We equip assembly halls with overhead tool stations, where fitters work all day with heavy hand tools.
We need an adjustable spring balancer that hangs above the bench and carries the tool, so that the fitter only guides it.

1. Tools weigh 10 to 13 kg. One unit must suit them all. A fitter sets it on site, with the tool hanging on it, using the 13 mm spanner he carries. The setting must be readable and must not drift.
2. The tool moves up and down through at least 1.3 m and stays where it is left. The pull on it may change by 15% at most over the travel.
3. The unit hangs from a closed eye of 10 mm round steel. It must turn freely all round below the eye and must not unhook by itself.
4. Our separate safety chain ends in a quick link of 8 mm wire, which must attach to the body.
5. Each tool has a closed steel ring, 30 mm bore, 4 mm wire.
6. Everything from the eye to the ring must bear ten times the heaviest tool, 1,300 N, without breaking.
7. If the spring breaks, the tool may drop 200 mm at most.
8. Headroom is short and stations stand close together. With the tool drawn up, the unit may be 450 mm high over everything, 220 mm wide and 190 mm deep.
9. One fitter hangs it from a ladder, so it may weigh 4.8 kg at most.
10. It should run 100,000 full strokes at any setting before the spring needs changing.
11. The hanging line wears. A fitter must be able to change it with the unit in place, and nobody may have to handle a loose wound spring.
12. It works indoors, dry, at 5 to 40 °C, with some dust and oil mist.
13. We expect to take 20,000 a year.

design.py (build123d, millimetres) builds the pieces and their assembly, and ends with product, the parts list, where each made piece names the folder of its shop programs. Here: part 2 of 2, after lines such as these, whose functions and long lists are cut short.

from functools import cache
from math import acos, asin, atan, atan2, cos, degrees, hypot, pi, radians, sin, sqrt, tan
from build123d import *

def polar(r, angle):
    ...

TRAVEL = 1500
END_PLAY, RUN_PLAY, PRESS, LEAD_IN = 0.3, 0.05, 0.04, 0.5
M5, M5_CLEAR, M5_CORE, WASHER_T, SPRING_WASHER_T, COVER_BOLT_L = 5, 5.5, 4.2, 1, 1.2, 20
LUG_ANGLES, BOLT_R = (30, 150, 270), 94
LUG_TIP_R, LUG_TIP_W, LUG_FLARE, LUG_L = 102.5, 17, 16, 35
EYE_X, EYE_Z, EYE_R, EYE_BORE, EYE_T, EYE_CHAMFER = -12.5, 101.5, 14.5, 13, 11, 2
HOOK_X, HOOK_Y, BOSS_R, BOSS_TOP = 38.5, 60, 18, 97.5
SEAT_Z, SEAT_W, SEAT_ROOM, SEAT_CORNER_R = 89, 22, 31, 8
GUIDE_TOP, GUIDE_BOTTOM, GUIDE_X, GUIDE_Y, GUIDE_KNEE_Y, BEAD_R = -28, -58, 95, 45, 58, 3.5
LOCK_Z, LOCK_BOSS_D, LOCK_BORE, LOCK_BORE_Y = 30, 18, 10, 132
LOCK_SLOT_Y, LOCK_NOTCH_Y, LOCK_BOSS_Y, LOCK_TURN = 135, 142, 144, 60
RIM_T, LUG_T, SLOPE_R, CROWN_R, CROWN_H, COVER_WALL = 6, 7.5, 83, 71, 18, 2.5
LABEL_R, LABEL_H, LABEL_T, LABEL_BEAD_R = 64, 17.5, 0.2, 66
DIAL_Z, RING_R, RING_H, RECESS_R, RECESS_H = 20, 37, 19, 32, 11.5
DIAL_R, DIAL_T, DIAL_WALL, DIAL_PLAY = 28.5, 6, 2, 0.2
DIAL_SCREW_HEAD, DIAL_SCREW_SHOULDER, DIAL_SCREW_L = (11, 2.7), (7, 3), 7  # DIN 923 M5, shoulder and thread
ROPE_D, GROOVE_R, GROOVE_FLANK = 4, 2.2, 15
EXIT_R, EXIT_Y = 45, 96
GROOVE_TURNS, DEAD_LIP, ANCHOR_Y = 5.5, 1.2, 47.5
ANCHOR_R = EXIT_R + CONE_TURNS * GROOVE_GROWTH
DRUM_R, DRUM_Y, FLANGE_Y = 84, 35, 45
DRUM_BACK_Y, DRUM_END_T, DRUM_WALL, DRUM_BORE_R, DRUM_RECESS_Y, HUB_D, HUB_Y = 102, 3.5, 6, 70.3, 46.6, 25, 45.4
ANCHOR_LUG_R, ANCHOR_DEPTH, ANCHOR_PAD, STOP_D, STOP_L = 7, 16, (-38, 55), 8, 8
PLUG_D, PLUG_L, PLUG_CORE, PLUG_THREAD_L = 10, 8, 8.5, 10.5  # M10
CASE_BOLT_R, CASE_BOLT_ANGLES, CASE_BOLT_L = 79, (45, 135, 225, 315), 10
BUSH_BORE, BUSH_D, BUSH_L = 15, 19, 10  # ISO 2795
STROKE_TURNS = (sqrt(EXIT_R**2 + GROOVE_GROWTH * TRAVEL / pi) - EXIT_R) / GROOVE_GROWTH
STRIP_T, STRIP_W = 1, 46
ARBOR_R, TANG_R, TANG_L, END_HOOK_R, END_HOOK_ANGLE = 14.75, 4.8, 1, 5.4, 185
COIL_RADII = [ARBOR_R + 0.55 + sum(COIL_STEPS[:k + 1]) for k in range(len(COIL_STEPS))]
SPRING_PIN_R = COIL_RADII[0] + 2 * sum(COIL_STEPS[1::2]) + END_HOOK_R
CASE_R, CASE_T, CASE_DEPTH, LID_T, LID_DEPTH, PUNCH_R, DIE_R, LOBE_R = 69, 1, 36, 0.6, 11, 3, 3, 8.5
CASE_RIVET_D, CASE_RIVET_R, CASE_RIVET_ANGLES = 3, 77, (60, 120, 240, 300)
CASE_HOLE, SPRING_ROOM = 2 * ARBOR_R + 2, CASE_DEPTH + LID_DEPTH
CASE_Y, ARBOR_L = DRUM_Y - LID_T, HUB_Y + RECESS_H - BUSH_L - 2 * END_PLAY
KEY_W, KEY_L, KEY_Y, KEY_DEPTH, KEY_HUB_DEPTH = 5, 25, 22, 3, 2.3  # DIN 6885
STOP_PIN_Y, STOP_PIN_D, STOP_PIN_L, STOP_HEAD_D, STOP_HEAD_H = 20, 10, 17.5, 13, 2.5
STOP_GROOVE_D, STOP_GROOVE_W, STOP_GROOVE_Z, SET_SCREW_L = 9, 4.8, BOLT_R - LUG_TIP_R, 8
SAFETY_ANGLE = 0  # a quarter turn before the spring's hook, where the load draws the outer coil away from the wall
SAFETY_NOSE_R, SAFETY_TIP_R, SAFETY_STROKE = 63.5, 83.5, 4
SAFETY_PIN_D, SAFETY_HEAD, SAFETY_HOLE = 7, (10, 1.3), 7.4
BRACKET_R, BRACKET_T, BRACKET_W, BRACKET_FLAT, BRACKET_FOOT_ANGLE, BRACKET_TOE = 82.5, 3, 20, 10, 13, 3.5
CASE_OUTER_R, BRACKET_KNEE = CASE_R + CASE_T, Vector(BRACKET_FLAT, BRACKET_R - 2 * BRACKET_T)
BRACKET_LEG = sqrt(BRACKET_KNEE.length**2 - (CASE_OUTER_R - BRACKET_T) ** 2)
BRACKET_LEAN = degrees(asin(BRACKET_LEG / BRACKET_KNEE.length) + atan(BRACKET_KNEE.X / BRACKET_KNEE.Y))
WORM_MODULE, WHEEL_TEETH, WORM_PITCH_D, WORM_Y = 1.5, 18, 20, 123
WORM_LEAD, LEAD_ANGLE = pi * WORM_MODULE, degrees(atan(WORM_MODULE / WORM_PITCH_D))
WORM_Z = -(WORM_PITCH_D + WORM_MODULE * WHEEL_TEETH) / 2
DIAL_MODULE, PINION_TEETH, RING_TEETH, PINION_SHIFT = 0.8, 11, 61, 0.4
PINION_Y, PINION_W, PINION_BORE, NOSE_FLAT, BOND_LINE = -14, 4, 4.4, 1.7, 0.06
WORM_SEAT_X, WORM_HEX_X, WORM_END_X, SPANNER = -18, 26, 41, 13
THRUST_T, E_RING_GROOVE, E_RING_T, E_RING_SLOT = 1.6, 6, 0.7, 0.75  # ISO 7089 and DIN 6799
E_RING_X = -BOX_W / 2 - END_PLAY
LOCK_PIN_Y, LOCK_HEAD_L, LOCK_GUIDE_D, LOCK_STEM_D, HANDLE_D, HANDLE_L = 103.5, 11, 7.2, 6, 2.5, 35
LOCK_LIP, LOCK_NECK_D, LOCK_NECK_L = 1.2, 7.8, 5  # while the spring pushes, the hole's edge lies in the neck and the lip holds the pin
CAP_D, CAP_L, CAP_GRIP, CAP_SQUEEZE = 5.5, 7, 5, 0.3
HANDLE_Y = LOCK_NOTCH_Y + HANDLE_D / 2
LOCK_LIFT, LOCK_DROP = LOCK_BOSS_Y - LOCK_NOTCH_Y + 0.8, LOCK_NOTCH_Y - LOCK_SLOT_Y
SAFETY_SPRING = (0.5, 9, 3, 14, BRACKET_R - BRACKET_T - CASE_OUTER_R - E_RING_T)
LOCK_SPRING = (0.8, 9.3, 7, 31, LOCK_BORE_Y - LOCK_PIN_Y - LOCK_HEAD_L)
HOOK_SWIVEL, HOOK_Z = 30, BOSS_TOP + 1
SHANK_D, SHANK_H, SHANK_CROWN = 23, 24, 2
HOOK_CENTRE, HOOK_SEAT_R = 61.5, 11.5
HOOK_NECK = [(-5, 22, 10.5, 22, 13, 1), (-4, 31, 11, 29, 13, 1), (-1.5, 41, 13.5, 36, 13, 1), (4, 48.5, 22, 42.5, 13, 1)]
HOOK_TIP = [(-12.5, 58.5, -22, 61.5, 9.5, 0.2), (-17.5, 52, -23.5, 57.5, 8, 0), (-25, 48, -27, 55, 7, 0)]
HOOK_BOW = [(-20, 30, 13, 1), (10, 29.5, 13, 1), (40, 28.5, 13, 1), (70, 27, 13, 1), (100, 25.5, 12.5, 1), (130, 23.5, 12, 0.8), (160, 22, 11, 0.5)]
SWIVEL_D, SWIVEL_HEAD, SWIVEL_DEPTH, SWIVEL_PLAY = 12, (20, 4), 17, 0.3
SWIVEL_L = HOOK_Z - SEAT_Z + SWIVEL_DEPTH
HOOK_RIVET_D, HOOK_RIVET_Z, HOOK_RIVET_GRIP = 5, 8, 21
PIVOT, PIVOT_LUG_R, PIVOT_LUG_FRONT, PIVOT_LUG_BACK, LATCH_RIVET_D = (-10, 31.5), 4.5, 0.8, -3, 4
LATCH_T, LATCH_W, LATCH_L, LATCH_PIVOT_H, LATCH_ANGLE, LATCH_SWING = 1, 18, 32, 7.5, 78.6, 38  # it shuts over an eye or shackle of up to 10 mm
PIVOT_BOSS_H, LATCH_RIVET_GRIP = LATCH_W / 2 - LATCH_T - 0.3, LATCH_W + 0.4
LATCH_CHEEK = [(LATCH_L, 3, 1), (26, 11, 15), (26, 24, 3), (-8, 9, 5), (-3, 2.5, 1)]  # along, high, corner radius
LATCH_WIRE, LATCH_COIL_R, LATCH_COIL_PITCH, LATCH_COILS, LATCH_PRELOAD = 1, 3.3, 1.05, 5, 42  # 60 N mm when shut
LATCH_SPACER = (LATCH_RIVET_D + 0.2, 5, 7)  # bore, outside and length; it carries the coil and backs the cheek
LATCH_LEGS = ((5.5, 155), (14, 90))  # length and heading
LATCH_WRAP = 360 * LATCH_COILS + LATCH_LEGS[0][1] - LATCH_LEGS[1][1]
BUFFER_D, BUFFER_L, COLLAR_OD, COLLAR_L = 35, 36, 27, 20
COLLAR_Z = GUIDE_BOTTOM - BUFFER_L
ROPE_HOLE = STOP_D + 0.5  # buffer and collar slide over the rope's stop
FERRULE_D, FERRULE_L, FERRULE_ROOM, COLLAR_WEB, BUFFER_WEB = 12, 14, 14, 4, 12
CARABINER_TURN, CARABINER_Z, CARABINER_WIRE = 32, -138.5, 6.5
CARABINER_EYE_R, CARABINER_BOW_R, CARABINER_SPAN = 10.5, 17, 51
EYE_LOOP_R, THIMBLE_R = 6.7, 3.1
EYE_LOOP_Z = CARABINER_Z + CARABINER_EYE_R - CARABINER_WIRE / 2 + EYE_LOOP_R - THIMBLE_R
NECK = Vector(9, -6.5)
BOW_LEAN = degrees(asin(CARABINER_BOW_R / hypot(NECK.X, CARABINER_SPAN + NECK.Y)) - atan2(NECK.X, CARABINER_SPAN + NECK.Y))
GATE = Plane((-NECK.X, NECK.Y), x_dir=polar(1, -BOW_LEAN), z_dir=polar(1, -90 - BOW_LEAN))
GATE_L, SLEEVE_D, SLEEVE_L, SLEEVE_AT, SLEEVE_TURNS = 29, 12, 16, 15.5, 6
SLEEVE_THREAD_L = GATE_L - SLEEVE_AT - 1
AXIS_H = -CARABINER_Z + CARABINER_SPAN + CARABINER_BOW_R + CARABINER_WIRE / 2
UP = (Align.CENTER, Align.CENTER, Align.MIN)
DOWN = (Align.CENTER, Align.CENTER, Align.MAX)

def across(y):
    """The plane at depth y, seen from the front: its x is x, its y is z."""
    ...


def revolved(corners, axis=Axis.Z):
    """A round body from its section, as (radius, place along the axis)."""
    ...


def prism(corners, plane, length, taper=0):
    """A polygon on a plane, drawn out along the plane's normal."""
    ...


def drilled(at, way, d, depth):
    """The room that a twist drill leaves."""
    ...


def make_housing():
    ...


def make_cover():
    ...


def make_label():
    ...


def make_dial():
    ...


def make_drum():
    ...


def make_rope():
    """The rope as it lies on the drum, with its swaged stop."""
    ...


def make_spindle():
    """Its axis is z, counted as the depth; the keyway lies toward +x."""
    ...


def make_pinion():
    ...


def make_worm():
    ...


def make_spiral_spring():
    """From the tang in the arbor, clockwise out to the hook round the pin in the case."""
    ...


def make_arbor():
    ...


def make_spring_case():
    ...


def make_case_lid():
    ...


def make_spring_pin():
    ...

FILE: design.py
def make_safety_bracket():
    with BuildPart() as bracket:
        with BuildLine(Plane.XZ) as line:
            run = Line((0, -BRACKET_T / 2), (BRACKET_FLAT, -BRACKET_T / 2))
            run = JernArc(run @ 1, (1, 0), 1.5 * BRACKET_T, -BRACKET_LEAN)
            run = PolarLine(run @ 1, BRACKET_LEG, -BRACKET_LEAN)
            run = JernArc(run @ 1, tuple(polar(1, -BRACKET_LEAN))[:2], CASE_OUTER_R + BRACKET_T / 2, -BRACKET_FOOT_ANGLE)
            PolarLine(run @ 1, BRACKET_TOE, -BRACKET_LEAN - BRACKET_FOOT_ANGLE)
        with BuildSketch(Plane.YZ):
            Rectangle(BRACKET_W, BRACKET_T, align=(Align.CENTER, Align.MAX))
        sweep(path=line.wire())
        mirror(about=Plane.YZ)
        Hole(SAFETY_HOLE / 2)
    return bracket.part


def safety_pin_section(grooved=True):
    """Heights are from the case's outer wall, on which the E-ring rests; the head, inside the case, ends the stroke."""
    r, head_r, groove_r = SAFETY_PIN_D / 2, SAFETY_HEAD[0] / 2, E_RING_GROOVE / 2
    nose, tip = SAFETY_NOSE_R - CASE_OUTER_R, SAFETY_TIP_R - CASE_OUTER_R
    groove = [(r, 0), (groove_r, 0), (groove_r, E_RING_SLOT), (r, E_RING_SLOT)] if grooved else []
    return [(0, nose), (head_r - 0.3, nose), (head_r, nose + 0.3), (head_r, nose + SAFETY_HEAD[1]), (r, nose + SAFETY_HEAD[1]), *groove,
            (r, tip - 0.2), (r - 0.2, tip), (0, tip)]


def make_safety_pin():
    return revolved(safety_pin_section())


def make_coil_spring(wire, outer, coils, free, fitted):
    return make_tube(outer - 2 * wire, outer, fitted)


def make_tube(bore, outer, length):
    with BuildPart() as tube:
        Cylinder(outer / 2, length, align=UP)
        Hole(bore / 2)
    return tube.part


def stop_pin_section(grooved=True):
    r, near, far = STOP_PIN_D / 2, STOP_GROOVE_Z + STOP_GROOVE_W / 2, STOP_GROOVE_Z - STOP_GROOVE_W / 2
    groove = [(r, far), (STOP_GROOVE_D / 2, far), (STOP_GROOVE_D / 2, near), (r, near)] if grooved else []
    return [(0, -STOP_PIN_L), (r - 0.3, -STOP_PIN_L), (r, 0.3 - STOP_PIN_L), *groove, (r, 0), (STOP_HEAD_D / 2, 0),
            (STOP_HEAD_D / 2, STOP_HEAD_H - 0.8), (STOP_HEAD_D / 2 - 0.8, STOP_HEAD_H), (0, STOP_HEAD_H)]


def make_stop_pin():
    return revolved(stop_pin_section())


def lock_pin_section():
    """Necked head, spring guide and stem; the guide's shoulder ends the lift."""
    neck_r, neck_end = LOCK_NECK_D / 2, LOCK_LIP + LOCK_NECK_L
    head_r, guide_r, stem_r = LOCK_BORE / 2 - 0.1, LOCK_GUIDE_D / 2, LOCK_STEM_D / 2
    shoulder, end = LOCK_BORE_Y - LOCK_PIN_Y - LOCK_LIFT, HANDLE_Y - LOCK_PIN_Y + 4
    return [(0, 0), (head_r - 0.5, 0), (head_r, 0.5), (head_r, LOCK_LIP - 0.2), (head_r - 0.2, LOCK_LIP), (neck_r, LOCK_LIP), (neck_r, neck_end),
            (head_r, neck_end), (head_r, LOCK_HEAD_L), (guide_r, LOCK_HEAD_L), (guide_r, shoulder), (stem_r, shoulder),
            (stem_r, end - 0.5), (stem_r - 0.5, end), (0, end)]


def make_lock_pin():
    with BuildPart() as pin:
        add(revolved(lock_pin_section()))
        with Locations((0, 0, HANDLE_Y - LOCK_PIN_Y)):
            Cylinder(HANDLE_D / 2, LOCK_BORE, rotation=(0, 90, 0), mode=Mode.SUBTRACT)
    return pin.part


def make_handle_cap():
    bore_r = (HANDLE_D - CAP_SQUEEZE) / 2
    return revolved([(bore_r, 0), (CAP_D / 2, 0), (CAP_D / 2 - 0.15, CAP_L, 2), (0, CAP_L), (0, CAP_GRIP), (bore_r, CAP_GRIP)])


def halved(rows):
    """The rows, with one more on a smooth curve between each two."""
    ends = [[2 * u - v for u, v in zip(*rows[:2])], *rows, [2 * v - u for u, v in zip(*rows[-2:])]]
    between = [[(9 * (b + c) - a - d) / 16 for a, b, c, d in zip(*ends[k:k + 4])] for k in range(len(rows) - 1)]
    return [row for pair in zip(rows, between) for row in pair] + [rows[-1]]


def hook_section(x0, y0, x1, y1, thickness, step):
    """A round seat and a thinner back, in a plane square to the hook's."""
    inner, outer = Vector(x0, y0), Vector(x1, y1)
    width, half = (outer - inner).length, thickness / 2
    crease, back = (0.45 * width, half * (1 - 0.25 * step)), half * (0.87 - 0.2 * step)
    with BuildSketch(mode=Mode.PRIVATE) as section:
        with BuildLine():
            for side in (1, -1):
                seat = [(0, 0), (0.07 * width, half * (0.5 + 0.15 * step)), (0.25 * width, half * (0.87 + 0.13 * step)), crease]
                rear = [crease, (0.75 * width, back), (0.94 * width, 0.6 * back), (width, 0)]
                Spline([(x, side * y) for x, y in seat])
                Spline([(x, side * y) for x, y in rear])
        make_face()
    way = (outer - inner).normalized()
    return Plane(inner, x_dir=way, z_dir=way.cross(Vector(0, 0, 1))) * section.face()


@cache
def hook_forging():
    """The hook lies in x and y, its shank along y."""
    r = SHANK_D / 2
    edge = lambda radius, angle: tuple(polar(radius, angle) + (0, HOOK_CENTRE))[:2]
    bow = [(*edge(HOOK_SEAT_R, angle), *edge(outer_r, angle), *rest) for angle, outer_r, *rest in HOOK_BOW]
    with BuildPart(mode=Mode.PRIVATE) as hook:
        loft([hook_section(*row) for row in halved(HOOK_NECK + bow + HOOK_TIP)])
        x0, y0, x1, y1, thickness, _ = HOOK_TIP[-1]
        with Locations(((x0 + x1) / 2, (y0 + y1) / 2)):
            Sphere(thickness / 2 + 0.3)
        with BuildPart() as shank:
            add(revolved([(0, 0), (r, 0), (r, SHANK_H + SHANK_CROWN), (0, SHANK_H + SHANK_CROWN)], Axis.Y))
            # Both ends fall away from the parting line
            add(prism([(0, 0), (1, r + 0.1), (SHANK_H, r + 0.1), (SHANK_H + SHANK_CROWN, 0), (SHANK_H, -r - 0.1), (1, -r - 0.1)], Plane.YZ.offset(-r - 1),
                      SHANK_D + 2), mode=Mode.INTERSECT)
            fillet(shank.edges().filter_by(GeomType.ELLIPSE), 1.5)
        x, y = PIVOT
        lug = [(x - PIVOT_LUG_R, y - PIVOT_LUG_R, PIVOT_LUG_R - 0.1), (-7, y - PIVOT_LUG_R), (-7, SHANK_H - 1), (3, SHANK_H - 1), (3, y + 8), (x - PIVOT_LUG_R, y + 3.5, 3.5)]
        for side, height in ((1, PIVOT_LUG_FRONT), (-1, PIVOT_LUG_BACK)):
            add(prism(lug, Plane.XY, height, 7))
            add(Plane((0, HOOK_RIVET_Z, side * HOOK_RIVET_GRIP / 2), z_dir=(0, 0, side)) * revolved([(0, 0), (4.5, 0), (5.5, 2), (0, 2)]), mode=Mode.SUBTRACT)
        # A boss centres the latch; spacer and spring lie on the other side
        add(Pos(x, y) * revolved([(0, 0), (PIVOT_LUG_R - 0.5, 0), (PIVOT_LUG_R - 1.25, -PIVOT_BOSS_H), (0, -PIVOT_BOSS_H)]))
    return hook.part


def make_top_hook():
    with BuildPart() as hook:
        add(hook_forging())
        add(drilled((0, 0, 0), (0, 1, 0), SWIVEL_D + SWIVEL_PLAY, SWIVEL_DEPTH + 1), mode=Mode.SUBTRACT)
        for place, d in (((0, HOOK_RIVET_Z), HOOK_RIVET_D + 0.1), (PIVOT, LATCH_RIVET_D + 0.1)):
            with Locations(place):
                Hole(d / 2)
    return hook.part


def swivel_section():
    r, head_r, head_h = SWIVEL_D / 2, SWIVEL_HEAD[0] / 2, SWIVEL_HEAD[1]
    return [(0, -head_h), (head_r - 1, -head_h), (head_r, 1 - head_h), (head_r, 0), (r, 0), (r, SWIVEL_L - 1), (r - 1, SWIVEL_L), (0, SWIVEL_L)]


def make_swivel_shaft():
    with BuildPart() as shaft:
        add(revolved(swivel_section()))
        with Locations((0, 0, HOOK_Z - SEAT_Z + HOOK_RIVET_Z)):
            Cylinder(HOOK_RIVET_D / 2 + 0.05, SWIVEL_D + 1, rotation=(90, 0, 0), mode=Mode.SUBTRACT)
    return shaft.part


def make_latch():
    """A channel: the web lies on z = 0 and runs along x from the pivot."""
    half, bend = LATCH_W / 2, 2 * LATCH_T
    with BuildPart() as latch:
        with BuildSketch(Plane.YZ.offset(-10)):
            RectangleRounded(LATCH_W, 40, bend, align=(Align.CENTER, Align.MIN))
            with Locations((0, LATCH_T)):
                RectangleRounded(LATCH_W - 2 * LATCH_T, 40, bend - LATCH_T, align=(Align.CENTER, Align.MIN), mode=Mode.SUBTRACT)
        extrude(amount=LATCH_L + 10)
        add(prism([(LATCH_CHEEK[-1][0], 0), (LATCH_L, 0), *LATCH_CHEEK], Plane.XZ.offset(-half), LATCH_W), mode=Mode.INTERSECT)
        with Locations((0, 0, LATCH_PIVOT_H)):
            Cylinder(LATCH_RIVET_D / 2 + 0.1, LATCH_W, rotation=(90, 0, 0), mode=Mode.SUBTRACT)
    return latch.part


def latch_spring_line():
    """Clockwise from the leg on the hook's shoulder to the leg on the latch."""
    coil = Rot(0, 0, LATCH_LEGS[0][1] + 90) * Edge.make_helix(LATCH_COIL_PITCH, LATCH_COIL_PITCH * LATCH_WRAP / 360, LATCH_COIL_R, lefthand=True)
    first, last = (polar(*leg) for leg in LATCH_LEGS)
    turns = [coil.trim(k / LATCH_COILS, (k + 1) / LATCH_COILS) for k in range(LATCH_COILS)]
    return [Edge.make_line(coil @ 0 - first, coil @ 0), *turns, Edge.make_line(coil @ 1, coil @ 1 + last)]


def make_latch_spring():
    line = Wire(latch_spring_line())
    with BuildPart() as spring:
        with BuildSketch(Plane(line @ 0, z_dir=line % 0)):
            Circle(LATCH_WIRE / 2)
        sweep(path=line)
    return spring.part


def make_buffer():
    return revolved([(ROPE_HOLE / 2, 0), (BUFFER_D / 2, 0, 3), (BUFFER_D / 2, -BUFFER_L, 3), (FERRULE_ROOM / 2, -BUFFER_L),
                     (FERRULE_ROOM / 2 - 0.5, -BUFFER_WEB, 2), (ROPE_HOLE / 2, -BUFFER_WEB)])


def collar_section():
    r = COLLAR_OD / 2
    return [(ROPE_HOLE / 2, 0), (r - 0.5, 0), (r, -0.5), (r, 0.5 - COLLAR_L), (r - 0.5, -COLLAR_L), (FERRULE_ROOM / 2, -COLLAR_L),
            (FERRULE_ROOM / 2, -COLLAR_WEB), (ROPE_HOLE / 2, -COLLAR_WEB)]


def make_collar():
    return revolved(collar_section())


# Bought parts
def make_rope_eye():
    """The rope's lower end: it runs through buffer and collar, and a ferrule closes its eye round a thimble."""
    top = COLLAR_Z - COLLAR_WEB
    with BuildPart() as eye:
        with BuildLine(Plane.YZ) as line:
            loop = CenterArc((0, EYE_LOOP_Z), EYE_LOOP_R, 168, 204)
            Line(loop @ 0, loop @ 0 - loop % 0 * 16)
            Line(loop @ 1, loop @ 1 + loop % 1 * 16)
        path = line.wire()
        with BuildSketch(Plane(path @ 0, x_dir=(1, 0, 0), z_dir=path % 0)):
            Circle(THIMBLE_R)
            split(bisect_by=Plane.XZ, keep=Keep.TOP)
            Circle(ROPE_D / 2)
        sweep(path=path)
        add(revolved([(0, GUIDE_BOTTOM), (ROPE_D / 2, GUIDE_BOTTOM), (ROPE_D / 2, top), (FERRULE_D / 2, top, 0.5), (FERRULE_D / 2, top - FERRULE_L, 1),
                      (0, top - FERRULE_L)]))
    return eye.part


def make_carabiner():
    r = CARABINER_WIRE / 2
    with BuildPart() as body:
        with BuildLine() as line:
            bow = CenterArc((0, -CARABINER_SPAN), CARABINER_BOW_R, 180 - BOW_LEAN, 180 + 2 * BOW_LEAN)
            Line(GATE.from_local_coords((0, 0, GATE_L + 0.3)), bow @ 0)
            Line(bow @ 1, NECK)
        path = line.wire()
        with BuildSketch(Plane(path @ 0, z_dir=path % 0)):
            Circle(r)
        sweep(path=path)
        with BuildLine() as line:
            ThreePointArc(NECK, (0, CARABINER_EYE_R), GATE.origin)
        path = line.wire()
        with BuildSketch(Plane(path @ 0, z_dir=path % 0)):
            Circle(r)
        sweep(path=path)
        with Locations(NECK, GATE.origin):
            Sphere(r + 0.2)
    return body.part


def make_gate():
    with BuildPart() as gate:
        Cylinder(CARABINER_WIRE / 2, GATE_L, align=UP)
        Sphere(CARABINER_WIRE / 2 + 0.3, mode=Mode.SUBTRACT)
    return gate.part


def make_sleeve():
    with BuildPart() as sleeve:
        with BuildSketch():
            RegularPolygon(SLEEVE_D / 2 + 0.5, 6)
        extrude(amount=SLEEVE_L)
        add(revolved([(0, 0), (SLEEVE_D / 2 - 1, 0), (SLEEVE_D / 2, 1), (SLEEVE_D / 2, SLEEVE_L - 1), (SLEEVE_D / 2 - 1, SLEEVE_L), (0, SLEEVE_L)]), mode=Mode.INTERSECT)
        Hole(CARABINER_WIRE / 2)
        with Locations((0, 0, SLEEVE_THREAD_L)):
            Cylinder(CARABINER_WIRE / 2 + 0.1, SLEEVE_L, align=UP, mode=Mode.SUBTRACT)
    return sleeve.part


def make_bolt(length):
    with BuildPart() as bolt:
        with BuildSketch():
            RegularPolygon(4, 6, major_radius=False)
        extrude(amount=3.5)
        add(revolved([(0, 0), (4.7, 0), (4.7, 3), (4, 3.5), (0, 3.5)]), mode=Mode.INTERSECT)
        add(revolved([(0, 0), (0, -length), (M5 / 2 - 0.6, -length), (M5 / 2, 0.6 - length), (M5 / 2, 0)]))
    return bolt.part


def make_set_screw(d, length):
    with BuildPart() as screw:
        add(revolved([(0, 0), (0, -length), (d / 2 - 0.6, -length), (d / 2, 0.6 - length), (d / 2, 0)]))
        with BuildSketch():
            RegularPolygon(d / 4, 6, major_radius=False)
        extrude(amount=-2.3, mode=Mode.SUBTRACT)
    return screw.part


def make_dial_screw():
    (head_d, head_h), (d, length) = DIAL_SCREW_HEAD, DIAL_SCREW_SHOULDER
    with BuildPart() as screw:
        add(revolved([(0, -DIAL_SCREW_L), (M5 / 2, -DIAL_SCREW_L), (M5 / 2, 0), (d / 2, 0), (d / 2, length), (head_d / 2, length),
                      (head_d / 2, length + head_h, 0.6), (0, length + head_h)]))
        with Locations((0, 0, length + head_h)):
            Box(1.2, head_d, 1.3, align=DOWN, mode=Mode.SUBTRACT)
    return screw.part


def make_rivet(d, grip):
    with BuildPart() as rivet:
        with BuildSketch(Plane.XZ):
            with BuildLine():
                Line((0, 0.6 * d), (0, -grip - 0.6 * d))
                top = TangentArc((0, 0.6 * d), (0.875 * d, 0), tangent=(1, 0))
                bottom = TangentArc((0, -grip - 0.6 * d), (0.875 * d, -grip), tangent=(1, 0))
                Polyline(top @ 1, (d / 2, 0), (d / 2, -grip), bottom @ 1)
            make_face()
        revolve()
    return rivet.part


def make_e_ring():
    with BuildPart() as ring:
        add(make_tube(E_RING_GROOVE, 2 * E_RING_GROOVE, E_RING_T))
        add(prism([(0, -2.6), (7, -2.6), (7, 2.6), (0, 2.6)], Plane.XY, E_RING_T), mode=Mode.SUBTRACT)
    return ring.part


def make_key():
    with BuildPart() as key:
        with BuildSketch():
            SlotOverall(KEY_L, KEY_W, rotation=90)
        extrude(amount=KEY_W)
    return key.part


if __name__ == "__main__":
    axis = Pos(0, 0, AXIS_H)
    front = lambda y, x=0, z=0: axis * across(y).location * Pos(x, z)  # z toward the viewer
    rear = lambda y, x=0, z=0: axis * Pos(x, y, z) * Plane.ZX.location  # z toward the rear
    on_worm = lambda x: axis * Pos(x, WORM_Y, WORM_Z) * Plane.YZ.location
    on_safety = lambda r: axis * Rot(0, 90 - SAFETY_ANGLE, 0) * Pos(0, STOP_PIN_Y, r)
    lugs = [axis * Rot(0, -a, 0) for a in LUG_ANGLES]
    cover_bolts = [polar(BOLT_R, a) for a in LUG_ANGLES]
    case_bolts = [polar(CASE_BOLT_R, a) for a in CASE_BOLT_ANGLES]
    case_rivets = [polar(CASE_RIVET_R, a) for a in CASE_RIVET_ANGLES]
    swivel = axis * Pos(HOOK_X, HOOK_Y) * Rot(0, 0, HOOK_SWIVEL)
    hook = swivel * Pos(0, 0, HOOK_Z) * Rot(90, 0, 0)
    latch = hook * Pos(*PIVOT) * Rot(0, 0, LATCH_ANGLE) * Rot(90, 0, 0) * Pos(0, 0, -LATCH_PIVOT_H)
    latch_spring = hook * Pos(*PIVOT, PIVOT_LUG_FRONT + LATCH_WIRE / 2 + 0.05)
    lock = lambda y: rear(y, z=LOCK_Z) * Rot(0, 0, 90 + LOCK_TURN)
    handle = lock(HANDLE_Y) * Rot(0, 90, 0)
    rope_end = axis * Pos(EXIT_R, EXIT_Y) * Rot(0, 0, CARABINER_TURN)
    carabiner = rope_end * Pos(0, 0, CARABINER_Z) * Rot(90, 0, 0)
    gate = carabiner * GATE.location

    bush, washer, spring_washer = make_tube(BUSH_BORE, BUSH_D + PRESS, BUSH_L), make_tube(5.3, 10, WASHER_T), make_tube(5.1, 9.2, SPRING_WASHER_T)
    cover_bolt, case_bolt, stop_pin = make_bolt(COVER_BOLT_L), make_bolt(CASE_BOLT_L), make_stop_pin()
    set_screw, cap, e_ring, case_rivet = make_set_screw(M5, SET_SCREW_L), make_handle_cap(), make_e_ring(), make_rivet(CASE_RIVET_D, CASE_T + LID_T)
    assembly = Compound(children=[
        axis * make_housing(),  # Housing-1
        front(0) * make_cover(),  # Cover-1
        front(-LABEL_H) * make_label(),  # Label-1
        front(-RECESS_H - DIAL_PLAY, z=DIAL_Z) * make_dial(),  # Dial-1
        front(-RECESS_H, z=DIAL_Z) * make_dial_screw(),  # Dial screw-1
        *[front(-LUG_T, p.X, p.Y) * washer for p in cover_bolts],  # Washer
        *[front(-LUG_T - WASHER_T, p.X, p.Y) * spring_washer for p in cover_bolts],  # Spring washer
        *[front(-LUG_T - WASHER_T - SPRING_WASHER_T, p.X, p.Y) * cover_bolt for p in cover_bolts],  # Cover bolt
        *[rear(y) * bush for y in (-RECESS_H, HUB_Y, DRUM_BACK_Y - BUSH_L)],  # Bush
        rear(0) * make_spindle(),  # Spindle-1
        rear(PINION_Y) * make_pinion(),  # Pinion-1
        axis * Pos(0, KEY_Y, BUSH_BORE / 2 - KEY_DEPTH) * make_key(),  # Key-1
        on_worm(0) * make_worm(),  # Worm-1
        on_worm(WORM_SEAT_X) * make_tube(8.4, 16, THRUST_T),  # Thrust washer-1
        on_worm(E_RING_X - E_RING_T) * e_ring,  # E-ring-1
        axis * make_drum(),  # Drum-1
        axis * make_rope(),  # Rope-1
        axis * Pos(-ANCHOR_R, ANCHOR_Y, -STOP_L - PLUG_L) * Rot(180, 0, 0) * make_set_screw(PLUG_D, PLUG_L),  # Anchor plug-1
        front(CASE_Y) * Rot(0, 180, 0) * make_case_lid(),  # Case lid-1
        front(CASE_Y) * make_spring_case(),  # Spring case-1
        front(CASE_Y + LID_DEPTH - (SPRING_ROOM - STRIP_W) / 2) * make_spiral_spring(),  # Spiral spring-1
        front(HUB_Y - END_PLAY) * make_arbor(),  # Arbor-1
        front(CASE_Y + LID_DEPTH, z=-SPRING_PIN_R) * make_spring_pin(),  # Spring pin-1
        *[front(CASE_Y - CASE_T, p.X, p.Y) * case_rivet for p in case_rivets],  # Case rivet
        *[front(CASE_Y - CASE_T, p.X, p.Y) * spring_washer for p in case_bolts],  # Spring washer
        *[front(CASE_Y - CASE_T - SPRING_WASHER_T, p.X, p.Y) * case_bolt for p in case_bolts],  # Case bolt
        on_safety(BRACKET_R) * make_safety_bracket(),  # Safety bracket-1
        on_safety(CASE_OUTER_R) * make_safety_pin(),  # Safety pin-1
        on_safety(CASE_OUTER_R) * Rot(0, 0, 90) * e_ring,  # E-ring-2
        on_safety(CASE_OUTER_R + E_RING_T) * make_coil_spring(*SAFETY_SPRING),  # Safety spring-1
        *[lug * Pos(LUG_TIP_R - 0.2, STOP_PIN_Y) * Rot(0, 90, 0) * stop_pin for lug in lugs],  # Stop pin
        *[lug * Pos(BOLT_R, STOP_PIN_Y + STOP_GROOVE_D / 2 + SET_SCREW_L) * Rot(-90, 0, 0) * set_screw for lug in lugs],  # Set screw
        lock(LOCK_PIN_Y) * make_lock_pin(),  # Lock pin-1
        lock(LOCK_PIN_Y + LOCK_HEAD_L) * make_coil_spring(*LOCK_SPRING),  # Lock spring-1
        handle * Pos(0, 0, -HANDLE_L / 2) * make_tube(HANDLE_D - 1, HANDLE_D + PRESS, HANDLE_L),  # Lock handle-1
        *[handle * Rot(a, 0, 0) * Pos(0, 0, HANDLE_L / 2 - CAP_GRIP) * cap for a in (0, 180)],  # Handle cap
        swivel * Pos(0, 0, SEAT_Z) * make_swivel_shaft(),  # Swivel shaft-1
        hook * make_top_hook(),  # Top hook-1
        hook * Pos(0, HOOK_RIVET_Z, HOOK_RIVET_GRIP / 2) * make_rivet(HOOK_RIVET_D, HOOK_RIVET_GRIP),  # Hook rivet-1
        latch * make_latch(),  # Latch-1
        latch_spring * make_latch_spring(),  # Latch spring-1
        hook * Pos(*PIVOT, PIVOT_LUG_FRONT) * make_tube(*LATCH_SPACER),  # Latch spacer-1
        hook * Pos(*PIVOT, LATCH_RIVET_GRIP / 2) * make_rivet(LATCH_RIVET_D, LATCH_RIVET_GRIP),  # Latch rivet-1
        rope_end * Pos(0, 0, GUIDE_BOTTOM) * make_buffer(),  # Buffer-1
        rope_end * Pos(0, 0, COLLAR_Z) * make_collar(),  # Collar-1
        rope_end * make_rope_eye(),  # Rope eye-1
        carabiner * make_carabiner(),  # Carabiner-1
        gate * make_gate(),  # Carabiner gate-1
        gate * Pos(0, 0, SLEEVE_AT) * make_sleeve(),  # Carabiner sleeve-1
    ])

    at = lambda place, x=0, y=0, z=0: list((place * Pos(x, y, z)).position)
    way = lambda place: list(place.z_axis.direction)
    copies = lambda name, *numbers: [f"{name}-{n}" for n in numbers]
    made = lambda name, material, finish, **more: {name: {"folder": name.lower().replace(" ", "_"), "material": material, "finish": finish, **more}}
    bought = lambda name, what, **more: {name: {"bought": what, **more}}
    thread = lambda male, d, pitch, z0, z1: [{"male": male, "d": d, "pitch": pitch, "from": [0, 0, z0], "to": [0, 0, z1]}]
    YELLOW, ZINC, BLACK = "#ffbe0a paint", "zinc steel", "blackened steel"
    CARABINER = dict(what="pear-shaped screw carabiner 6.5 x 85", material="steel", finish=ZINC)
    ROPE = dict(material="steel", finish=ZINC)
    FRONT, REAR, ABOVE, BELOW = [0, -1, 0], [0, 1, 0], [0, 0, 1], [0, 0, -1]
    put = lambda names, side, travel, **more: {"put": [names] if isinstance(names, str) else names, "from": side, "travel": travel, **more}
    outward = [list(lug.x_axis.direction) for lug in lugs]
    safety_out = way(on_safety(CASE_R))
    legs = latch_spring_line()

    product = {
        "name": "Spring balancer 9-15 kg",
        "yearly": 20000,
        "pieces": {
            **made("Housing", "aluminium A380", YELLOW),
            **made("Cover", "aluminium A380", YELLOW),
            **made("Label", "PET", "white plastic"),
            **made("Dial", "acetal (POM)", "#45f5a0 plastic"),
            **made("Spindle", "case-hardening steel 16MnCr5", "steel"),
            **made("Pinion", "sintered steel", "steel"),
            **made("Worm", "steel C45", BLACK),
            **made("Drum", "aluminium A380", "aluminium"),
            **made("Case lid", "steel DC01", YELLOW),
            **made("Spring case", "steel DC01", YELLOW),
            **made("Spiral spring", "spring steel", "steel"),
            **made("Arbor", "sintered steel", "steel"),
            **made("Spring pin", "cold-heading steel C10C", ZINC),
            **made("Safety bracket", "structural steel S355", YELLOW),
            **made("Safety pin", "bolt steel 23MnB4", BLACK),
            **made("Safety spring", "stainless steel 304", "stainless steel"),
            **made("Stop pin", "bolt steel 23MnB4", BLACK),
            **made("Lock pin", "bolt steel 23MnB4", BLACK),
            **made("Lock spring", "stainless steel 304", "stainless steel"),
            **made("Handle cap", "TPE", "black rubber"),
            **made("Swivel shaft", "bolt steel 23MnB4", BLACK),
            **made("Top hook", "alloy steel 42CrMo4", YELLOW),
            **made("Latch", "steel DC01", YELLOW),
            **made("Latch spring", "stainless spring steel 301", "stainless steel", flexible=True),
            **made("Buffer", "rubber NBR", "black rubber"),
            **made("Collar", "aluminium 6061-T6", "aluminium"),
            **bought("Cover bolt", f"ISO4017 M5x{COVER_BOLT_L}", finish="steel"),
            **bought("Case bolt", f"ISO4017 M5x{CASE_BOLT_L}"),
            **bought("Washer", "ISO7089 M5"),
            **bought("Spring washer", "spring lock washer DIN 127 B5", material="spring steel", finish=BLACK),
            **bought("Thrust washer", "ISO7089 M8"),
            **bought("E-ring", "DIN6799 6"),
            **bought("Set screw", f"ISO4026 M5x{SET_SCREW_L}"),
            **bought("Anchor plug", f"ISO4026 M{PLUG_D}x{PLUG_L}"),
            **bought("Hook rivet", f"RIVET {HOOK_RIVET_D}x{HOOK_RIVET_GRIP}", finish=YELLOW),
            **bought("Latch rivet", f"semi-tubular rivet DIN 6791 {LATCH_RIVET_D} x 22", material="steel", finish=YELLOW, set=True),
            **bought("Latch spacer", "spacer tube 4.2 x 5 x 7", material="steel", finish=ZINC),
            **bought("Case rivet", f"RIVET {CASE_RIVET_D}x{CASE_T + LID_T:g}"),
            **bought("Dial screw", "slotted shoulder screw DIN 923 M5", material="steel", finish=BLACK, threads=thread(True, M5, 0.8, 0, -DIAL_SCREW_L)),
            **bought("Bush", "oil-filled bush ISO 2795 15 x 19 x 10", material="sintered bronze", finish="bronze"),
            **bought("Key", "parallel key DIN 6885 A 5 x 5 x 25", material="steel C45", finish="steel"),
            **bought("Lock handle", "spring pin ISO 8752 2.5 x 35", material="spring steel", finish=BLACK),
            # Rope and rope eye are the two ends of one rope
            **bought("Rope", "galvanised wire rope 4 mm 7 x 19 with swaged stop", grams=145, **ROPE),
            **bought("Rope eye", "swaged eye of the 4 mm wire rope, with thimble", **ROPE),
            **bought("Carabiner", **CARABINER),
            **bought("Carabiner gate", **CARABINER, threads=thread(True, CARABINER_WIRE, 1, SLEEVE_AT - SLEEVE_TURNS, GATE_L)),
            **bought("Carabiner sleeve", **CARABINER, threads=thread(False, CARABINER_WIRE, 1, 0, SLEEVE_THREAD_L)),
        },
        "bodies": {
            "hook": ["Top hook-1", "Swivel shaft-1", "Hook rivet-1", "Latch rivet-1", "Latch spring-1", "Latch spacer-1"],
            "latch": ["Latch-1"],
            "housing": ["Housing-1", "Cover-1", "Label-1", "Dial screw-1", "Bush-1", "Thrust washer-1", "Lock spring-1",
                        *[c for name in ("Cover bolt", "Washer", "Spring washer", "Stop pin", "Set screw") for c in copies(name, 1, 2, 3)]],
            "worm": ["Worm-1", "E-ring-1"],
            "spindle": ["Spindle-1", "Pinion-1", "Key-1", "Arbor-1"],
            "dial": ["Dial-1"],
            "drum": ["Drum-1", "Bush-2", "Bush-3", "Rope-1", "Anchor plug-1", "Case lid-1", "Spring case-1", "Spiral spring-1", "Spring pin-1",
                     "Safety bracket-1", "Safety spring-1", *copies("Case rivet", 1, 2, 3, 4), *copies("Case bolt", 1, 2, 3, 4), *copies("Spring washer", 4, 5, 6, 7)],
            "safety pin": ["Safety pin-1", "E-ring-2"],
            "lock": ["Lock pin-1", "Lock handle-1", "Handle cap-1", "Handle cap-2"],
            "load": ["Rope eye-1", "Buffer-1", "Collar-1", "Carabiner-1"],  # buffer and collar lie loose on the ferrule
            "gate": ["Carabiner gate-1"],
            "sleeve": ["Carabiner sleeve-1"],
        },
        "joins": [
            ["Label-1", "Cover-1", "glue"], ["Bush-1", "Cover-1", "press"], ["Bush-2", "Drum-1", "press"], ["Bush-3", "Drum-1", "press"],
            ["Pinion-1", "Spindle-1", "glue"],  # retaining compound; the flat carries the torque
            # Thread locker
            ["Anchor plug-1", "Drum-1", "glue"], ["Dial screw-1", "Cover-1", "glue"],
            *[[screw, "Housing-1", "glue"] for screw in copies("Set screw", 1, 2, 3)],
            ["Safety bracket-1", "Spring case-1", "weld"],  # four projection welds of 5 mm under each foot
            ["Rope-1", "Drum-1", "linked"], ["Carabiner-1", "Rope eye-1", "linked"], ["E-ring-1", "Worm-1", "snap"], ["E-ring-2", "Safety pin-1", "snap"],
            ["Lock handle-1", "Lock pin-1", "press"], ["Handle cap-1", "Lock handle-1", "press"], ["Handle cap-2", "Lock handle-1", "press"],
        ],

        "joints": [
            {"name": "swivel", "type": "hinge", "on": "hook", "moves": "housing", "at": at(swivel, z=SEAT_Z), "axis": ABOVE},
            {"name": "latch", "type": "hinge", "on": "hook", "moves": "latch", "at": at(hook, *PIVOT), "axis": way(hook), "range": [-LATCH_SWING, 0]},
            {"name": "worm", "type": "hinge", "on": "housing", "moves": "worm", "at": at(on_worm(0)), "axis": [-1, 0, 0]},
            {"name": "spindle", "type": "hinge", "on": "housing", "moves": "spindle", "at": at(axis, y=WORM_Y), "axis": FRONT},
            {"name": "dial", "type": "hinge", "on": "housing", "moves": "dial", "at": at(front(-RECESS_H, z=DIAL_Z)), "axis": FRONT},
            # The range is the rated travel, at whose end a turn and a half of rope lie on the drum; no stop ends it
            {"name": "drum", "type": "hinge", "on": "housing", "moves": "drum", "at": at(axis, y=DRUM_Y), "axis": REAR, "range": [0, 360 * STROKE_TURNS]},
            {"name": "rope", "type": "cord", "on": "housing", "moves": "load", "at": at(rope_end, z=GUIDE_TOP), "axis": BELOW, "range": [0, TRAVEL]},
            # What drives this pin out is the spiral spring's outer coil, once it is slack or broken
            {"name": "arrest", "type": "slide", "on": "drum", "moves": "safety pin", "at": at(on_safety(CASE_R)), "axis": safety_out, "range": [0, SAFETY_STROKE]},
            # The pin drops only in the deep slot, and only when one of the drum's holes comes under it
            {"name": "lock", "type": "turn-slide", "on": "housing", "moves": "lock", "at": at(lock(LOCK_PIN_Y)), "axis": REAR,
             "range": {"slide": [-LOCK_DROP, LOCK_LIFT], "turn": [-LOCK_TURN, 0]}, "after": {"lock.slide": LOCK_LIFT, "lock.turn": -LOCK_TURN}},
            {"name": "gate", "type": "hinge", "on": "load", "moves": "gate", "at": at(gate), "axis": way(carabiner), "range": [0, 25], "after": {"sleeve": 360 * SLEEVE_TURNS}},
            {"name": "sleeve", "type": "screw", "pitch": 1, "on": "gate", "moves": "sleeve", "at": at(gate), "axis": [-v for v in way(gate)],
             "range": [0, 360 * SLEEVE_TURNS]},
        ],
        "couples": [
            {"follows": "spindle", "drive": "worm", "ratio": 1 / WHEEL_TEETH, "between": ["Spindle-1", "Worm-1"]},
            {"follows": "dial", "drive": "spindle", "ratio": PINION_TEETH / RING_TEETH, "between": ["Dial-1", "Pinion-1"]},
            # The mean ratio: the rope's radius grows from 45 to 76 over the stroke
            {"follows": "rope", "drive": "drum", "ratio": TRAVEL / (360 * STROKE_TURNS), "drum": "Drum-1"},
        ],
        "stops": [
            {"joint": "latch", "at": 0, "between": ["Latch-1", "Top hook-1"]},
            {"joint": "rope", "at": 0, "between": ["Buffer-1", "Housing-1"]},
            {"joint": "lock.slide", "at": LOCK_LIFT, "between": ["Lock pin-1", "Housing-1"]},
            {"joint": "arrest", "at": 0, "between": ["E-ring-2", "Spring case-1"]},
            {"joint": "arrest", "at": SAFETY_STROKE, "between": ["Safety pin-1", "Spring case-1"]},
        ],
        "springs": [
            {"copy": "Spiral spring-1", "from": ["spindle", at(axis, TANG_R, KEY_Y, TANG_R + TANG_L - COIL_RADII[0])], "to": ["drum", at(axis, 0, KEY_Y, -SPRING_PIN_R - END_HOOK_R)]},
            {"copy": "Latch spring-1", "from": ["hook", at(latch_spring, *(legs[0] @ 0))], "to": ["latch", at(latch_spring, *(legs[-1] @ 1))]},
            {"copy": "Safety spring-1", "from": ["safety pin", at(on_safety(CASE_OUTER_R + E_RING_T))], "to": ["drum", at(on_safety(BRACKET_R - BRACKET_T))]},
            {"copy": "Lock spring-1", "from": ["lock", at(lock(LOCK_PIN_Y + LOCK_HEAD_L))], "to": ["housing", at(lock(LOCK_BORE_Y))]},
        ],
        "cables": [{"d": ROPE_D, "finish": ZINC, "through": [["housing", at(rope_end), BELOW], ["housing", at(rope_end, z=GUIDE_TOP), BELOW],
                                                              ["load", at(rope_end, z=GUIDE_BOTTOM), BELOW]]}],
        "order": [
            {"put": ["Housing-1"]},
            {"put": ["Swivel shaft-1"], "path": [[0, 0, -50], [0, -100, 0]]},
            {"group": "hook", "steps": [{"put": ["Top hook-1"]}, put("Latch spring-1", way(hook), 20), put("Latch spacer-1", way(hook), 20),
                                        {"put": ["Latch-1"], "turn": {"at": at(hook, *PIVOT), "axis": way(hook), "angle": -30},
                                         "path": [list(hook.x_axis.direction * -10), list(hook.x_axis.direction * -40 - (0, 0, 35))]},
                                        put("Latch rivet-1", way(hook), 30)]},
            put("@hook", ABOVE, 30), put("Hook rivet-1", way(hook), 40),
            put("Lock spring-1", FRONT, 140), put("Lock pin-1", FRONT, 150),
            put("Lock handle-1", way(handle), 40), put("Handle cap-1", way(handle), 10), put("Handle cap-2", [-v for v in way(handle)], 10),
            {"group": "spindle", "steps": [{"put": ["Spindle-1"]}, put("Pinion-1", FRONT, 10)]},
            put("@spindle", FRONT, 150),
            {"group": "drum", "steps": [{"put": ["Drum-1"]}, put("Bush-2", FRONT, 15), put("Bush-3", REAR, 15), {"put": ["Rope-1"], "in_place": "wound"},
                                        put("Anchor plug-1", BELOW, 15)]},
            put("@drum", FRONT, 125),
            {"put": ["Key-1"], "path": [[0, 0, 6], [0, -50, 0]]},
            # The bracket is welded before the case is painted, and the greased spring is wound down in a fixture and pushed in
            {"group": "cartridge", "steps": [{"put": ["Spring case-1"]}, put("Safety bracket-1", safety_out, 20), put("Safety spring-1", FRONT, 35),
                                             put("Safety pin-1", [-v for v in safety_out], 25), put("E-ring-2", FRONT, 35), put("Spring pin-1", REAR, 45),
                                             put("Spiral spring-1", REAR, 50), put("Arbor-1", REAR, 50), put("Case lid-1", REAR, 20),
                                             put(copies("Case rivet", 1, 2, 3, 4), FRONT, 45)]},
            put("@cartridge", FRONT, 70),
            put(copies("Spring washer", 4, 5, 6, 7), FRONT, 40), put(copies("Case bolt", 1, 2, 3, 4), FRONT, 50),
            {"group": "cover", "steps": [{"put": ["Cover-1"]}, put("Bush-1", REAR, 15)]},
            put("@cover", FRONT, 30),
            put(copies("Washer", 1, 2, 3), FRONT, 15), put(copies("Spring washer", 1, 2, 3), FRONT, 15), put(copies("Cover bolt", 1, 2, 3), FRONT, 30),
            # The thrust washer rides in on the worm's greased tip
            {"group": "worm", "steps": [{"put": ["Worm-1"]}, put("Thrust washer-1", [-1, 0, 0], 15)]},
            put("@worm", [1, 0, 0], 70, lead=WORM_LEAD, at=at(on_worm(0))),
            put("E-ring-1", [0, -1, 0], 10),
            {"group": "rope end", "steps": [{"put": ["Carabiner-1", "Carabiner gate-1", "Carabiner sleeve-1"]}, {"put": ["Rope eye-1"], "in_place": "threaded"},
                                            put("Collar-1", ABOVE, 60), put("Buffer-1", ABOVE, 40)]},
            put("@rope end", BELOW, 20),
            # The spring is set against a test weight, and the dial is meshed so that it reads that weight
            put("Dial-1", FRONT, 15), put("Dial screw-1", FRONT, 20), put("Label-1", FRONT, 10),
            *[put(f"Stop pin-{k + 1}", side, 25) for k, side in enumerate(outward)],
            put(copies("Set screw", 1, 2, 3), REAR, 15),
        ],
        "show": [{"move": {"drum": 800}, "seconds": 2}, {"move": {"drum": 0}, "seconds": 2}, {"move": {"worm": 2520, "latch": -30}, "seconds": 2}],
        "carries": [{"on": ["Carabiner-1"], "newtons": 147}],
        "stands": False,
        "mounted": ["Top hook-1"],
        "spec": {
            "size": [190, 166, 396], "grams": 5350,
            "mates": [["Top hook-1", f"hook seat {2 * HOOK_SEAT_R:g}"], ["Housing-1", f"safety eye {EYE_BORE}"], ["Worm-1", f"spanner hexagon {SPANNER}"]],
            # Both at the highest setting, 15 kg
            "work": [{"drive": "drum", "by": "spring", "out": "rope", "travel": TRAVEL, "newtons": 147},
                     {"drive": "worm", "by": "hand", "out": "spindle", "travel": 360 / WHEEL_TEETH, "newtons": 11000}],
            "loads": [{"on": "Carabiner-1", "newtons": 147, "way": BELOW}],
        },
    }
